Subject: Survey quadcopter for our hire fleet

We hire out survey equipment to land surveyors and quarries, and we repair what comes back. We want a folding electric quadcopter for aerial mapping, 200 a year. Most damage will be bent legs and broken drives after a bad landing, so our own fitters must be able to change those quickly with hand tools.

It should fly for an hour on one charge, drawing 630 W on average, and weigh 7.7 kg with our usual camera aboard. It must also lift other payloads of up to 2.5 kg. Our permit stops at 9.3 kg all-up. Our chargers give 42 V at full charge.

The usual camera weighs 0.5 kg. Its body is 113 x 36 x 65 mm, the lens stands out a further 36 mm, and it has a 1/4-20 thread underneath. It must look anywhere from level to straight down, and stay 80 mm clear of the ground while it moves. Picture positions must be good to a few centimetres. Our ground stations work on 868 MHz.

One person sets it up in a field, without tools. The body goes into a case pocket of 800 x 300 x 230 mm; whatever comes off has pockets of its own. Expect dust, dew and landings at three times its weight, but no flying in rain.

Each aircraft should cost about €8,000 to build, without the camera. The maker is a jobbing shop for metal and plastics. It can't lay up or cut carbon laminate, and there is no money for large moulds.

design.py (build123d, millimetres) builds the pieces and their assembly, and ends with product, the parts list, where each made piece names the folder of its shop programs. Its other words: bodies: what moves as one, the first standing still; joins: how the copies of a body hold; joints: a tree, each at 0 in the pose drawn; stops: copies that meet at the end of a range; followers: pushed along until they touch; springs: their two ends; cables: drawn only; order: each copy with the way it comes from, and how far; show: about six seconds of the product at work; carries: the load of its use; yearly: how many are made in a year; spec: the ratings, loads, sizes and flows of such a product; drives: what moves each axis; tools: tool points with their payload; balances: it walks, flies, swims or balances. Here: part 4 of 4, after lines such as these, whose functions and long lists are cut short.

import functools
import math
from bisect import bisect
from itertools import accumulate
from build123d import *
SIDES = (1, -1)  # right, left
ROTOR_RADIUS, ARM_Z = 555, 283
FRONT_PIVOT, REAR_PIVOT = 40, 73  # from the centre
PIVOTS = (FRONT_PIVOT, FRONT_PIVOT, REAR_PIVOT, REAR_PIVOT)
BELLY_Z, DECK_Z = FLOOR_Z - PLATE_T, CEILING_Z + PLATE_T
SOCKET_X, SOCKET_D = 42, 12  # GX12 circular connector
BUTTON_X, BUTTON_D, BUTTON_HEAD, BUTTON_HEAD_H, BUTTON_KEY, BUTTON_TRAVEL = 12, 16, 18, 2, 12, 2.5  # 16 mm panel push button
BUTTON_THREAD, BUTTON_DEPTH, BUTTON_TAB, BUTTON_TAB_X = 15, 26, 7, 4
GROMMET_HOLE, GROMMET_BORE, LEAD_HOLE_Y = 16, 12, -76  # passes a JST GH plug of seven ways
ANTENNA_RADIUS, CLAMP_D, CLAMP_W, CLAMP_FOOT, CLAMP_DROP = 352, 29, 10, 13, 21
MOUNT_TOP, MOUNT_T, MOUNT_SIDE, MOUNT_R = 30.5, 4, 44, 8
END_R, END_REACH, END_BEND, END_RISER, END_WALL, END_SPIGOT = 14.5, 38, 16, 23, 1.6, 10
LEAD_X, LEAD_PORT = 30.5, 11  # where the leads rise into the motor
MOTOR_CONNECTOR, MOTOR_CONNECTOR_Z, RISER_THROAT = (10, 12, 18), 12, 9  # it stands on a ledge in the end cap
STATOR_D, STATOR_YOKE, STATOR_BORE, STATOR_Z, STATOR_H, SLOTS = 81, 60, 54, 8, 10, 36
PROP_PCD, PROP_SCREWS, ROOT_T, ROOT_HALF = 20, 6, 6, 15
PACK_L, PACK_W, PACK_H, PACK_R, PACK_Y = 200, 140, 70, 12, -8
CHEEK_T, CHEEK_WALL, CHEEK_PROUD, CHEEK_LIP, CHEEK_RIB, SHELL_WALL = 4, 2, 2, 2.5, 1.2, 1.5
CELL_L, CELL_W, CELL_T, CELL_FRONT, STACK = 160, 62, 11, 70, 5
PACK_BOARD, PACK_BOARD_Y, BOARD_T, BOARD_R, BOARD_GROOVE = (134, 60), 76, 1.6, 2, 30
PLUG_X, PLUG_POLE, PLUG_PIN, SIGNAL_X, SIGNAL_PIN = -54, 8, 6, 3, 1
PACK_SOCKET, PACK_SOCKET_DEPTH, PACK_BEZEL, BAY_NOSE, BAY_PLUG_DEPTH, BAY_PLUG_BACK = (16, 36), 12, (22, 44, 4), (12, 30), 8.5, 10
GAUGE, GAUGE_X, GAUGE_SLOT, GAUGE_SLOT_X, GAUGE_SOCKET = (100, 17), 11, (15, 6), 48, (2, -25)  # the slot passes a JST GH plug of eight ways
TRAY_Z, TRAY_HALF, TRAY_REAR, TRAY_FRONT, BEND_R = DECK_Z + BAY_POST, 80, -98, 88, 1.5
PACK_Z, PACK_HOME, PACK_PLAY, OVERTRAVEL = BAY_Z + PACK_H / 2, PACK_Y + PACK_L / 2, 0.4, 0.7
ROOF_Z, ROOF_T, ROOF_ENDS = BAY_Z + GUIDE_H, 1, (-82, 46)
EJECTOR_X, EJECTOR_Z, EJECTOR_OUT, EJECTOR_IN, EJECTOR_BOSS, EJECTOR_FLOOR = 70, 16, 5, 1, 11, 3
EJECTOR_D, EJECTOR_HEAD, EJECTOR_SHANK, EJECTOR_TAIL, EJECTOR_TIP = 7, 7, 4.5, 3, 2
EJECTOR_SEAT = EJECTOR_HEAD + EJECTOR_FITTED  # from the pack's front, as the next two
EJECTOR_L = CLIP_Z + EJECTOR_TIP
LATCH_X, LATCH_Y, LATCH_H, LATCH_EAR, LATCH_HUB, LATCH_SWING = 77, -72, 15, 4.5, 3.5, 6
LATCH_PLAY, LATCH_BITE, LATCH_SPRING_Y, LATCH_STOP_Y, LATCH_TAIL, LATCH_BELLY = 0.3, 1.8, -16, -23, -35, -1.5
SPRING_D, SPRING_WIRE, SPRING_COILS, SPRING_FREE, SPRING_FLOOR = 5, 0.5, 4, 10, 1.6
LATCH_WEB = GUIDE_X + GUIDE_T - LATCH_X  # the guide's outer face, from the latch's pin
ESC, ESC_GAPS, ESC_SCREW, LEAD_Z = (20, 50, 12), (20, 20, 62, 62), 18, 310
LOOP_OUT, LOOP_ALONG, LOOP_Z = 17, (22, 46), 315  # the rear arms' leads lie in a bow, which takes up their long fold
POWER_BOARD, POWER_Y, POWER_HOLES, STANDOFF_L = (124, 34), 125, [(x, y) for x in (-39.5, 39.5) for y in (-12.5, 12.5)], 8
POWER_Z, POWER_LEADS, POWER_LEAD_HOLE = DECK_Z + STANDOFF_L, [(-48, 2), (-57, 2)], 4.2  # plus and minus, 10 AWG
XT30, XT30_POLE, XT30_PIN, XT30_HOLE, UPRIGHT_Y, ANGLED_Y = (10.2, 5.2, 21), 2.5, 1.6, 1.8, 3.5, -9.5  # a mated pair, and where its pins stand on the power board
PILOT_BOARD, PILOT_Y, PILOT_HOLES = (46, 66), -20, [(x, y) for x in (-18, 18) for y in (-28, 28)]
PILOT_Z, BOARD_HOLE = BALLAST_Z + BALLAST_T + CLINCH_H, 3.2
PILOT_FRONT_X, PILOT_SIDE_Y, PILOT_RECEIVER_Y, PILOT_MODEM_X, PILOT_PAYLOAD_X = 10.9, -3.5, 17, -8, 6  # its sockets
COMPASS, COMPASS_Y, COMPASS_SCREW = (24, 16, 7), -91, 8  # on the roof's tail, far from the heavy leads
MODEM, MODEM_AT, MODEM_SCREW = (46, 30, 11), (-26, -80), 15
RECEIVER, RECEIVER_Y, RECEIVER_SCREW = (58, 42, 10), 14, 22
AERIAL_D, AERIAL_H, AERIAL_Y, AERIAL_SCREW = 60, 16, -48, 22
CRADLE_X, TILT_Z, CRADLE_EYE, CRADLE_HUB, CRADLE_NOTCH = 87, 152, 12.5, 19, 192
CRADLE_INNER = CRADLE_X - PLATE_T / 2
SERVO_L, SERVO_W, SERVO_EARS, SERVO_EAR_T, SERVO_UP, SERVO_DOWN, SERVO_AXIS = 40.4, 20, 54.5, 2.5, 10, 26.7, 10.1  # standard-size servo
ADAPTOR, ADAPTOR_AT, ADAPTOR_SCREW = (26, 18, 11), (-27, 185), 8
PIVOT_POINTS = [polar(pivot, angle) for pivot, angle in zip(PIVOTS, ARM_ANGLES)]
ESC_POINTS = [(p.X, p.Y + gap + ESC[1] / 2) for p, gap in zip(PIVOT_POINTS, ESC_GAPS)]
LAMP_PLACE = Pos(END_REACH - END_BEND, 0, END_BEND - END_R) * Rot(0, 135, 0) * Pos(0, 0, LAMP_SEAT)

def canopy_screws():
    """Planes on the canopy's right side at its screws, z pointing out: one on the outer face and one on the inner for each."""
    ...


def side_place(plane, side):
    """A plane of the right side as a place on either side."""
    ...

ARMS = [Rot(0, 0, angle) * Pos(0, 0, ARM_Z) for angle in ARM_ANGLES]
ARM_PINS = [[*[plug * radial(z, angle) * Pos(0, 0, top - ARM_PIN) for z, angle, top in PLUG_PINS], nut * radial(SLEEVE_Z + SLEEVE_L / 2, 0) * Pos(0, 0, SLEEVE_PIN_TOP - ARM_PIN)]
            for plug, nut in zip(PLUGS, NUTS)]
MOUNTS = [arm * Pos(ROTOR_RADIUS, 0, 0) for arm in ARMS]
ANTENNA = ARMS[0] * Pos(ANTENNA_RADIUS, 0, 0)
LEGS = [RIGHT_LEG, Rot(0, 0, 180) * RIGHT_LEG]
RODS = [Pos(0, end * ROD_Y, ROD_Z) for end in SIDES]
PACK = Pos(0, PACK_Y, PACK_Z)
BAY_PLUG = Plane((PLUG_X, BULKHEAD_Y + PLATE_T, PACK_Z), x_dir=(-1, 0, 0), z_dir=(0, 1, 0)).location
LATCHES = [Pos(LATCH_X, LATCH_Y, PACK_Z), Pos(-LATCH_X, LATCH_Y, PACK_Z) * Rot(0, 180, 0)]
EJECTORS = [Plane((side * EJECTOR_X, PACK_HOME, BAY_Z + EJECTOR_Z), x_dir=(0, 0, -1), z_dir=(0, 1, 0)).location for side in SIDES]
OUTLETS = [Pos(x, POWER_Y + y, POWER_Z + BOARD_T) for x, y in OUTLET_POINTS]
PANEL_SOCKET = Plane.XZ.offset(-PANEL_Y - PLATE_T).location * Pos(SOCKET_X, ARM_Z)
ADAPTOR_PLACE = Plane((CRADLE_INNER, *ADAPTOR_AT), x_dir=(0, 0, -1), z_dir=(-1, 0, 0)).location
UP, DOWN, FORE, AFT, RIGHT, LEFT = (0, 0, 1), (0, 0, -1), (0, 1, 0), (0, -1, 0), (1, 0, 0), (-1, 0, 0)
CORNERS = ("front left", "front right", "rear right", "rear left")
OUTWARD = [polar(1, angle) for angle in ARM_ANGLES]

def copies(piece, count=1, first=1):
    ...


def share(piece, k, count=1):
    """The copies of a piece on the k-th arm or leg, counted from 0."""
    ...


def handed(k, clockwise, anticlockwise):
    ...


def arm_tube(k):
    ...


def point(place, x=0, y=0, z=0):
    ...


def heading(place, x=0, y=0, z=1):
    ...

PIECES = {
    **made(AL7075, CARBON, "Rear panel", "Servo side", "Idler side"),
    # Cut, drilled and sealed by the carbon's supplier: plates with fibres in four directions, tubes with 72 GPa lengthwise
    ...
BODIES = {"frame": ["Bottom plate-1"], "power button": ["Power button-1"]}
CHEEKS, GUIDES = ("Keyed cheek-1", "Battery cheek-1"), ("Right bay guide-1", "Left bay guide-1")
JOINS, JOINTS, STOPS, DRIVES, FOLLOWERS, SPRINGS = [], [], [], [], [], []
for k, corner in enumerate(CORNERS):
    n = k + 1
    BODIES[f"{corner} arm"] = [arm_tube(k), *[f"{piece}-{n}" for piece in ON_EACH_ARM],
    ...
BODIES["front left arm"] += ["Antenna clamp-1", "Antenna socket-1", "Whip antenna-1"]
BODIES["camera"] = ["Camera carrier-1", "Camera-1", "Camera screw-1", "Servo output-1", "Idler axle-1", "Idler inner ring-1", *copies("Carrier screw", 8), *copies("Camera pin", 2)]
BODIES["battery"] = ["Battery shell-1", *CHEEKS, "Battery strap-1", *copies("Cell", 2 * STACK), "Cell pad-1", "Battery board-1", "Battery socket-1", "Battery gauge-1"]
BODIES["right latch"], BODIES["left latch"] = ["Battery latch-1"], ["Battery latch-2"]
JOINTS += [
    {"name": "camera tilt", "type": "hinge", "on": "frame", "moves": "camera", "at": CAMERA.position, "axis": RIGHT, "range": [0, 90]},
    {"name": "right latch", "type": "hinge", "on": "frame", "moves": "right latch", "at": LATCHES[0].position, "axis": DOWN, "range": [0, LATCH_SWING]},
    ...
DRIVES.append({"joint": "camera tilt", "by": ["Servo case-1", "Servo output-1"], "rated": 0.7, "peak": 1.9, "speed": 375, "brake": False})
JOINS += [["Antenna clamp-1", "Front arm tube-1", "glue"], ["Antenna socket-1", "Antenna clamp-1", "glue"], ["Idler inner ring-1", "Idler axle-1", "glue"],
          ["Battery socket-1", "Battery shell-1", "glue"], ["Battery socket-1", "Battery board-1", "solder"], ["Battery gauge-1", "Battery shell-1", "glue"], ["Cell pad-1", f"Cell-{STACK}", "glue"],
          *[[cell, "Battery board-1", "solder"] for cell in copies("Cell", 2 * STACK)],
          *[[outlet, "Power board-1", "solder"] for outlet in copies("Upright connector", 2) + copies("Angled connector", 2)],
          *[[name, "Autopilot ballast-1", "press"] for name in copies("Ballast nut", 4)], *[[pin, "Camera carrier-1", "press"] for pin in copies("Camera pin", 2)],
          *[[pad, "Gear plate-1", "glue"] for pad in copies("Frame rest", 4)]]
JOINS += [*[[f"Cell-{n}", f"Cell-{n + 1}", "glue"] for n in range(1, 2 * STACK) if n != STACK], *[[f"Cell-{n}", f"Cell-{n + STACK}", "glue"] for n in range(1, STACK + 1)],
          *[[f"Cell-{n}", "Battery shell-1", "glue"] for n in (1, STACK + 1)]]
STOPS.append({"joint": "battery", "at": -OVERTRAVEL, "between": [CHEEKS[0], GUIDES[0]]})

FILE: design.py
for n, side, guide, cheek, latch_at, ejector_at in zip((1, 2), ("right", "left"), GUIDES, CHEEKS, LATCHES, EJECTORS):
    BODIES[f"{side} ejector"] = [f"Ejector pin-{n}", f"Ejector clip-{n}"]
    JOINTS.append({"name": f"{side} ejector", "type": "slide", "on": "frame", "moves": f"{side} ejector", "at": ejector_at.position, "axis": AFT, "range": [-EJECTOR_IN, EJECTOR_OUT]})
    FOLLOWERS.append({"joint": f"{side} ejector", "between": [f"Ejector pin-{n}", cheek], "toward": 1})
    STOPS += [{"joint": f"{side} latch", "at": LATCH_SWING, "between": [f"Battery latch-{n}", guide]},
              {"joint": f"{side} ejector", "at": -EJECTOR_IN, "between": [f"Ejector pin-{n}", guide]}, {"joint": f"{side} ejector", "at": EJECTOR_OUT, "between": [f"Ejector clip-{n}", guide]}]
    SPRINGS += [{"copy": f"Latch spring-{n}", "from": ["frame", point(latch_at, LATCH_WEB, LATCH_SPRING_Y)], "to": [f"{side} latch", point(latch_at, SPRING_FLOOR, LATCH_SPRING_Y)]},
                {"copy": f"Ejector spring-{n}", "from": ["frame", point(ejector_at, z=EJECTOR_SEAT)], "to": [f"{side} ejector", point(ejector_at, z=EJECTOR_HEAD)]}]
    JOINS += [[f"Leg spigot-{n}", f"Leg tube-{n}", "glue"], [f"Skid tee-{n}", f"Leg tube-{n}", "glue"], [f"Skid tube-{n}", f"Skid tee-{n}", "glue"], [f"Key pin-{n}", f"Leg socket-{n}", "press"],
              *[[cap, f"Skid tube-{n}", "press"] for cap in share("Skid cap", n - 1, 2)], [f"Rod handle-{n}", f"Cross rod-{n}", "glue"], [f"Rod ring-{n}", f"Cross rod-{n}", "glue"],
              [f"Rod seal-{n}", f"Gear lug-{n + 2}", "glue"], [f"Rod ring-{n}", f"Rod seal-{n}", "snap"], [cheek, "Battery shell-1", "glue"], [f"Latch pin-{n}", guide, "glue"],
              *[[insert, guide, "press"] for insert in share("Canopy insert", n - 1, 2)]]  # the inserts are knurled and melted in


def put(names, way=None, travel=15):
    names = [names] if isinstance(names, str) else names
    return {"put": names, "from": way, "travel": travel} if way is not None else {"put": names}


def group(name, *steps):
    return {"group": name, "steps": list(steps)}


def arm_steps(k):
    n, out = k + 1, OUTWARD[k]
    motor = [f"Motor {part}-{n}" for part in ("base", "stator", "winding", "bell", "flux ring", "magnets")] + share("Motor bearing", k, 2)
    return [
        group(f"drive {n}", put(f"Motor mount-{n}"), put(f"Mount pin-{n}", UP, 30), put(motor, UP, 40), put(share("Motor screw", k, 4), DOWN, 40),
              put(handed(k, "Left-hand boss", "Right-hand boss"), UP), put(share("Boss screw", k, 4), UP, 25)),
        group(f"nut {n}", put(f"Arm nut-{n}"), put(f"Nut O-ring-{n}", out)),
        group(f"arm {n}", put(arm_tube(k)), put(f"Arm sleeve-{n}", -out, 100), put(f"Arm plug-{n}", -out, 40), put(f"Pivot shaft-{n}", UP, 40),
              *[put(pin, heading(place)) for pin, place in zip(share("Arm pin", k, 4), ARM_PINS[k])]),
        group(f"propeller {n}", put(handed(k, "Left-hand hub", "Right-hand hub")), put(handed(k, "Clockwise propeller", "Anticlockwise propeller"), UP, 30), put(f"Prop plate-{n}", UP),
              put(share("Prop screw", k, PROP_SCREWS), UP, 20)),
    ]


def arm_fittings(k):
    """What goes on an arm once it lies in the frame. Its loom was drawn in on the bench; the drive is plugged to it and set on last, and comes off the same way."""
    n, out = k + 1, OUTWARD[k]
    antenna = [put("Antenna clamp-1", out, 240), put("Antenna socket-1", DOWN)] if k == 0 else []
    return [put(f"@nut {n}", out, 440), *antenna, put(f"Arm end cap-{n}", out, 45), put(f"Position lamp-{n}", heading(MOUNTS[k] * LAMP_PLACE), 20),
            put(f"Motor connector-{n}", UP, 25), put(f"@drive {n}", UP, 40), put(f"Mount cap-{n}", DOWN, 25), put(share("Clamp screw", k, 4), DOWN, 25)]


def pair_steps(k):
    """What there are two of: legs, rods and bay guides."""
    n, along = k + 1, heading(LEGS[k])
    inserts = [put(name, heading(side_place(inner, SIDES[k]))) for name, (_, inner) in zip(share("Canopy insert", k, 2), canopy_screws())]
    return [
        group(f"leg {n}", put(f"Skid tee-{n}"), put(f"Skid tube-{n}", FORE, 240), put(f"Skid cap-{2 * n - 1}", heading(LEGS[k], 0, -1, 0), 30), put(f"Skid cap-{2 * n}", heading(LEGS[k], 0, 1, 0), 30),
              put(f"Leg tube-{n}", along, 35), put(f"Nut keeper-{n}", along, 20), put(f"Leg nut-{n}", along, 70), put(f"Leg spigot-{n}", along, 80)),
        group(f"socket {n}", put(f"Leg socket-{n}"), put(f"Key pin-{n}", FORE, 40)),
        group(f"rod {n}", put(f"Cross rod-{n}"), put(f"Rod ring-{n}", LEFT, 80), put(f"Rod handle-{n}", LEFT, 25)),
        group(f"guide {n}", put(GUIDES[k]), *inserts,
              *[{"put": [f"Ejector {piece}-{n}"], "path": [(0, -EJECTOR_L, 0), (-15 * SIDES[k], 0, 0)]} for piece in ("spring", "pin")], put(f"Ejector clip-{n}", UP)),
    ]


ORDER = [
    *[step for k in range(4) for step in arm_steps(k)],
    *[step for k in range(2) for step in pair_steps(k)],
    group("panel", put("Rear panel-1"), put("Payload socket-1", FORE), put("Socket nut-1", AFT), put(["Power switch-1", "Power button-1"], AFT, 40), put("Switch nut-1", FORE, 40)),
    group("ballast", put("Autopilot ballast-1"), put(copies("Ballast nut", 4), UP)),
    group("power", put("Power board-1"), put(copies("Upright connector", 2) + copies("Angled connector", 2), UP)),
    group("deck", put("Top plate-1"), put("Lead grommet-1", UP), put(copies("Lock jaw", 4, 5), DOWN), put(copies("Jaw screw", 8, 9), UP),
          put([*copies("Speed controller", 4), "Modem-1", *copies("Bay post", 6), *copies("Autopilot damper", 4), *copies("Board standoff", 4)], UP),
          put([*copies("Deck screw", 16), *copies("Board screw", 4)], DOWN),
          put("@power", UP, 25), put("@ballast", UP), put("Autopilot board-1", UP, 25), put([*copies("Board screw", 4, 5), *copies("Damper screw", 4)], UP)),
    group("plug", put("Bay plug-1"), put(copies("Plug grommet", 2), FORE), put(copies("Plug nut", 2), FORE)),
    group("bay", put("Battery tray-1"), put("@plug", FORE, 20), put(copies("Plug screw", 2), AFT), put("@guide 1", UP, 80), put("@guide 2", UP, 80), put(copies("Guide screw", 8), DOWN)),
    group("roof", put("Bay roof-1"), put(["Survey receiver-1", "Survey antenna-1", "Compass-1"], UP), put(copies("Roof screw", 6), DOWN)),
    group("airframe", put("Bottom plate-1"), put(copies("Frame lug", 4), DOWN), put(copies("Frame lug screw", 8), UP),
          put([*copies("Lock jaw", 4), *copies("Frame post", 6), "Centre block-1", *copies("Pivot bush", 4)], UP), put([*copies("Jaw screw", 8), *copies("Frame screw", 8)], DOWN),
          put("@panel", UP, 45), *[put(f"@arm {n}", UP, 60) for n in (1, 2, 3, 4)], put(copies("Pivot bush", 4, 5), UP), put("@deck", UP, 40), put(copies("Frame screw", 8, 9), UP, 30),
          *[step for k in range(4) for step in arm_fittings(k)],
          put("@bay", UP, 30), put(copies("Tray screw", 6), UP, 80), put("@roof", UP), put(copies("Guide screw", 4, 9), UP, 25)),
    group("cell block", put("Battery board-1"), *[put(cell, AFT) for cell in copies("Cell", 2 * STACK)], put("Cell pad-1", UP)),
    # The gauge's lead is plugged into the board while the cell block still stands out of the shell.
    group("battery", put("Battery shell-1"), {"put": ["Battery strap-1"], "in_place": "threaded"}, put("Battery gauge-1", FORE), put("@cell block", RIGHT, 140), put("Battery socket-1", FORE, 30),
          put(CHEEKS[0], RIGHT), put(CHEEKS[1], LEFT)),
    group("carrier", put("Camera carrier-1"), put(copies("Camera pin", 2), AFT)),
    group("idler", put("Idler housing-1"), put(["Idler outer ring-1", "Idler inner ring-1"], LEFT), put("Idler side-1", LEFT), put(copies("Housing screw", 3), LEFT),
          put(copies("Cradle grommet", 2, 3), LEFT), put("Idler axle-1", RIGHT)),
    group("cradle", put("Servo side-1"), put(copies("Cradle grommet", 2), RIGHT), put(["Servo case-1", "Servo output-1"], LEFT, 35), put(copies("Servo screw", 4), LEFT, 25), put(copies("Servo nut", 4), RIGHT, 30),
          put("Payload adaptor-1", LEFT), put(copies("Adaptor screw", 2), RIGHT), put("@carrier", LEFT), put(copies("Carrier screw", 4), LEFT), put(copies("Cradle tie", 2), LEFT),
          put("@idler", LEFT, 25), put(copies("Tie screw", 2), RIGHT), put(copies("Tie screw", 2, 3), LEFT), put(copies("Carrier screw", 4, 5), RIGHT), put("Camera-1", DOWN, 80), put("Camera screw-1", AFT)),
    put("Gear plate-1"), put(copies("Gear lug", 4), DOWN), put("@socket 1", DOWN), put("@socket 2", DOWN), put(copies("Gear rib", 2), DOWN),
    put([*copies("Gear screw", 28), *copies("Frame rest", 4)], UP), put(copies("Rod seal", 2), LEFT),
    *[put(f"@leg {k + 1}", -heading(LEGS[k]), 70) for k in range(2)],
    put("@airframe", UP, 60), put("@cradle", DOWN, 80), put("@rod 1", LEFT, 290), put("@rod 2", LEFT, 290), put(["Payload plug-1", "Plug boot-1"], AFT), put("Whip antenna-1", DOWN),
    put("@battery", AFT, PACK_L + 10), *[put(f"{piece}-{n}", way, 20) for n, way in ((1, RIGHT), (2, LEFT)) for piece in ("Latch spring", "Battery latch")],
    put(copies("Latch pin", 2), UP, 60), put("Canopy-1", UP, 130),
    *[put(f"Canopy {piece}-{2 * k + j + 1}", heading(side_place(outer, side)))
      for k, side in enumerate(SIDES) for j, (outer, _) in enumerate(canopy_screws()) for piece in ("washer", "screw")],
    *[put(f"@propeller {n}", UP, 25) for n in (1, 2, 3, 4)],
]


def cable(d, colour, *corners):
    """corners: (body, point). Each corner is rounded to a little over three diameters."""
    bodies, points = [body for body, _ in corners], [Vector(p) for _, p in corners]
    ways = [(b - a).normalized() for a, b in zip(points, points[1:])]
    through = [[bodies[0], points[0], ways[0]]]
    for body, at, before, after in zip(bodies[1:], points[1:], ways, ways[1:]):
        cut = 3.3 * d * math.tan(math.radians(before.get_angle(after)) / 2)
        through += [[body, at - before * cut, before], [body, at + after * cut, after]] if cut > 0.05 else [[body, at, before]]
    return {"d": d, "finish": f"{colour} rubber", "through": [*through, [bodies[-1], points[-1], ways[-1]]]}


def fixed(d, colour, *points):
    return cable(d, colour, *[("frame", p) for p in points])


def beside(corners, offset):
    """The corners of a lead that keeps its place in a bundle, whose middle runs through corners."""
    corners = [Vector(corner) for corner in corners]
    ways = [(b - a).normalized() for a, b in zip(corners, corners[1:])]
    points = []
    for at, before, after in zip(corners[1:], ways, ways[1:]):
        offset -= before * offset.dot(after) / (1 + before.dot(after))
        points.append(at + offset)
        offset -= after * offset.dot(after)
    return [*points, corners[-1] + offset]


def arm_lead(k, d, colour, high, across, outer, inner):
    """From the points given on the arm, along the tube and up through the pivot, to those on the deck."""
    return cable(d, colour, *[(f"{CORNERS[k]} arm", p) for p in outer], (f"{CORNERS[k]} arm", point(ARMS[k], PIVOTS[k] + high, across, high)), *[("frame", p) for p in inner])


def drive_leads(k):
    (x, y), pivot = ESC_POINTS[k], PIVOT_POINTS[k].Y
    side, arm, leads = math.copysign(1, x), f"{CORNERS[k]} arm", []
    bow = [(x, pivot, LEAD_Z)] if k < 2 else [(x, pivot, LOOP_Z), (x + side * LOOP_OUT, pivot + LOOP_ALONG[0], LOOP_Z), (x, pivot + LOOP_ALONG[1], LEAD_Z)]
    for d, colour, high, across in ((3, "black", 1.8, 1.6), (3, "red", 1.8, -1.6), (3, "yellow", -1, 0), (2, "white", -2.2, -2.6)):
        if d == 3:
            coil, plug, socket, bend = [point(MOUNTS[k], LEAD_X - high, across, z) for z in (MOUNT_TOP + STATOR_Z - 2.8, MOTOR_CONNECTOR_Z + MOTOR_CONNECTOR[2], MOTOR_CONNECTOR_Z, high)]
            leads.append(cable(d, colour, (arm, coil), (arm, plug)))
            outer = [socket, bend]
        else:
            outer = [point(MOUNTS[k] * LAMP_PLACE, 0, 0, -4), point(MOUNTS[k], END_RISER, across / 4, -4.5), point(MOUNTS[k], -END_RISER, across, high)]
        leads.append(arm_lead(k, d, colour, high, across, outer, beside([(x, pivot, ARM_Z), *bow, (x, y - ESC[1] / 2, LEAD_Z)], heading(ARMS[k], high, across, 0))))
    z, crown = LEAD_Z + 2.5, XT30[2] + 10
    run = [(x, y + ESC[1] / 2 + 10, z), (x, y + ESC[1] / 2 + 10, point(OUTLETS[k], z=crown).Z), point(OUTLETS[k], z=crown), point(OUTLETS[k], z=XT30[2])] if k < 2 else \
          [point(OUTLETS[k], 0, XT30_PIN - XT30[2], XT30[1] / 2)]
    leads += [fixed(3, colour, *[Vector(p) + (way * XT30_POLE, 0, 0) for p in [(x, y + ESC[1] / 2, z), *run]]) for way, colour in zip(SIDES, ("red", "black"))]
    inner = x - side * ESC[0] / 2
    if k < 2:
        leads.append(fixed(1.8, "white", (inner, y - 15, z), (side * PILOT_FRONT_X, y - 15, z), (side * PILOT_FRONT_X, PILOT_Y + PILOT_BOARD[1] / 2, PILOT_LEADS)))
    else:
        leads.append(fixed(1.8, "white", (inner, y - 20, z), (inner - side * 8, y - 20, z), (inner - side * 8, PILOT_Y + PILOT_SIDE_Y, PILOT_LEADS), (side * PILOT_BOARD[0] / 2, PILOT_Y + PILOT_SIDE_Y, PILOT_LEADS)))
    return leads


PILOT_LEADS = PILOT_Z + BOARD_T + 2
COAX_RISE = point(ARMS[0], FRONT_PIVOT - 2.2, 2.6)
RECEIVER_LEAD = [(RECEIVER[0] / 2, ROOF_Z + 5), (TRAY_HALF + 3, ROOF_Z + 5), (TRAY_HALF + 3, TRAY_Z - 4), (38, TRAY_Z - 4), (PILOT_BOARD[0] / 2, PILOT_LEADS)]  # x, z
SWITCH_LEAD = [(-40, 114), (-40, -56), (SOCKET_X - 3.5, LEAD_HOLE_Y + 3)]  # x, y, close under the tray
PLUG_END = point(PANEL_SOCKET, z=82)
ADAPTOR_X, SERVO_LEAD_X = CRADLE_INNER - ADAPTOR[2] / 2, CRADLE_X + SERVO_DOWN - 5
# Rails. Battery: 10 cells in series, 30 to 42 V, 34 A for a whole flight and 88 A at the motors' peak (full thrust takes 57 to 71 A), behind two 60 A fuses side by side.
# The battery board guards and switches it; a 100 A plug and two 10 AWG leads take it to the power board.
# Stop: the latching button on the rear panel closes a loop through the plug's signal contacts. The pack is dead without it, so it goes in and out with no
# voltage on its poles; with it, the board precharges the capacitors and switches on. Released, it cuts the drives. The charge is radioed to the ground.
# 42 V, 22 A peak each: power board to the four 40 A speed controllers (16 AWG, twisted pairs), and three phases from each through its arm to its motor's connector;
# a two-core lead to each lamp. The arms' leads are fine-stranded, in silicone, and end in bullet plugs that pass the pivot one by one.
# 12 V 1 A, from the power board through the autopilot to the payload socket; the adaptor makes 5 V of it for the camera and the tilt servo, and passes trigger and pulse on.
# 5 V 1 A, from the power board: autopilot, modem, compass and survey receiver. The autopilot pulses each controller; without pulses the motors stop.
CABLES = [
    *[lead for k in range(4) for lead in drive_leads(k)],
    arm_lead(0, 1.8, "brown", -2.2, 2.6, [point(ANTENNA, 0, 0, 6 - CLAMP_DROP), point(ANTENNA, 0, 0, -4.5), point(ANTENNA, -40, 2.6, -2.2)],
             [(COAX_RISE.X, COAX_RISE.Y, LEAD_Z - 2), (COAX_RISE.X, MODEM_AT[1] + MODEM[1] / 2, LEAD_Z - 2)]),
    *[fixed(5.5, colour, point(BAY_PLUG, 0, -way * PLUG_POLE, BAY_PLUG_BACK), (x, POWER_Y + y, PACK_Z - way * PLUG_POLE), (x, POWER_Y + y, POWER_Z + BOARD_T))
      for way, colour, (x, y) in zip(SIDES, ("red", "black"), POWER_LEADS)],
    fixed(2, "green", point(BAY_PLUG, -SIGNAL_X, 0, BAY_PLUG_BACK), (PLUG_X + SIGNAL_X, SWITCH_LEAD[0][1], PACK_Z), (*SWITCH_LEAD[0], PACK_Z - 10), *[(x, y, TRAY_Z - 1.7) for x, y in SWITCH_LEAD],
          (*SWITCH_LEAD[-1], ARM_Z), (BUTTON_X + BUTTON_TAB_X, SWITCH_LEAD[-1][1], ARM_Z)),
    fixed(2, "grey", (-COMPASS[0] / 2, COMPASS_Y, ROOF_Z + 5), (-45, COMPASS_Y, ROOF_Z + 5), *[(-x, PILOT_Y + PILOT_RECEIVER_Y, z) for x, z in [(45, ROOF_Z + 5), *RECEIVER_LEAD[1:]]]),
    fixed(3, "grey", (0, POWER_Y - POWER_BOARD[1] / 2, POWER_Z + BOARD_T + 2), (0, PILOT_Y + PILOT_BOARD[1] / 2, PILOT_LEADS)),
    fixed(2, "grey", (PILOT_MODEM_X, PILOT_Y - PILOT_BOARD[1] / 2, PILOT_LEADS - 0.5), (PILOT_MODEM_X, MODEM_AT[1] + MODEM[1] / 2, DECK_Z + MODEM[2] - 2)),
    *[fixed(d, colour, *[(x, PILOT_Y + PILOT_RECEIVER_Y + y, z) for x, z in RECEIVER_LEAD]) for d, colour, y in ((1.2, "red", -2), (2.4, "grey", 0), (1.2, "black", 2))],
    fixed(2.5, "brown", (0, AERIAL_Y + AERIAL_D / 2, ROOF_Z + 5), (0, RECEIVER_Y - RECEIVER[1] / 2, ROOF_Z + 5)),
    fixed(3.5, "black", (PILOT_PAYLOAD_X, PILOT_Y - PILOT_BOARD[1] / 2, PILOT_LEADS), (PILOT_PAYLOAD_X, LEAD_HOLE_Y, PILOT_LEADS), (SOCKET_X, LEAD_HOLE_Y, PILOT_LEADS),
          (SOCKET_X, LEAD_HOLE_Y, ARM_Z), point(PANEL_SOCKET, z=-10)),
    fixed(3.5, "black", PLUG_END, (SOCKET_X, -203, ARM_Z), (SOCKET_X, -203, 240),
          (ADAPTOR_X - 17, -100, ADAPTOR_AT[1]), (ADAPTOR_X, -60, ADAPTOR_AT[1]), (ADAPTOR_X, ADAPTOR_AT[0] - ADAPTOR[1] / 2, ADAPTOR_AT[1])),
    *[fixed(1.3, colour, point(ADAPTOR_PLACE, ADAPTOR[0] / 2, 0, 5) + (s, s, 0), (CRADLE_INNER - 5 + s, ADAPTOR_AT[0] + s, TILT_Z - 3 + s),
            (SERVO_LEAD_X - s, ADAPTOR_AT[0] + s, TILT_Z - 3 + s), (SERVO_LEAD_X - s, -SERVO_W / 2, TILT_Z - 3 + s)) for s, colour in ((-1, "brown"), (0, "red"), (1, "orange"))],
    cable(2.5, "black", ("frame", point(ADAPTOR_PLACE, -6, 0, ADAPTOR[2])), ("frame", (12, ADAPTOR_AT[0], ADAPTOR_AT[1] + 6)),
          *[("camera", (x, 0, TILT_Z + z)) for x, z in ((12, 51), (44, 51), (44, 22))]),
    cable(1.5, "white", ("battery", point(PACK, GAUGE_SLOT_X, PACK_L / 2 - CHEEK_PROUD)), *[("battery", point(PACK, x, PACK_BOARD_Y + y, z))
          for x, y, z in ((GAUGE_SLOT_X, 14, 0), (-GAUGE_SOCKET[0], 14, GAUGE_SOCKET[1]), (-GAUGE_SOCKET[0], BOARD_T + 4, GAUGE_SOCKET[1]))]),
]

SPIN = [{f"{corner} rotor": (turns * 360 if k % 2 else -turns * 360) for k, corner in enumerate(CORNERS)} for turns in (1.1, 3.9, 6.7, 8)]
product = {
    "name": "Folding survey quadcopter",
    "yearly": 200,
    "pieces": PIECES,
    "bodies": BODIES,
    "joins": JOINS,
    "joints": JOINTS,
    "stops": STOPS,
    "drives": DRIVES,
    "tools": [{"on": "Cross rod-1", "at": RODS[0].position, "payload_kg": 2.5}],
    "balances": True,
    "followers": FOLLOWERS,
    "springs": SPRINGS,
    "cables": CABLES,
    "order": ORDER,
    "show": [{"move": SPIN[0], "seconds": 1.2}, {"move": SPIN[1] | {"camera tilt": 90}, "seconds": 1.8, "steady": True},
             {"move": SPIN[2] | {"camera tilt": 0}, "seconds": 1.8, "steady": True}, {"move": SPIN[3], "seconds": 1.2, "steady": True}],
    "carries": [{"on": copies("Cross rod", 2), "newtons": 25}],
    # Full thrust is twice the 9.3 kg take-off weight, and a hard landing three times.
    "spec": {"grams": 7700, "size": [None, None, 430], "volts": 42, "watts": 630, "run_hours": 1,
             "loads": [*[{"on": f"Motor mount-{n}", "newtons": 46, "way": UP} for n in (1, 3)], {"on": "Skid tee-1", "newtons": 137, "way": UP}]},
}
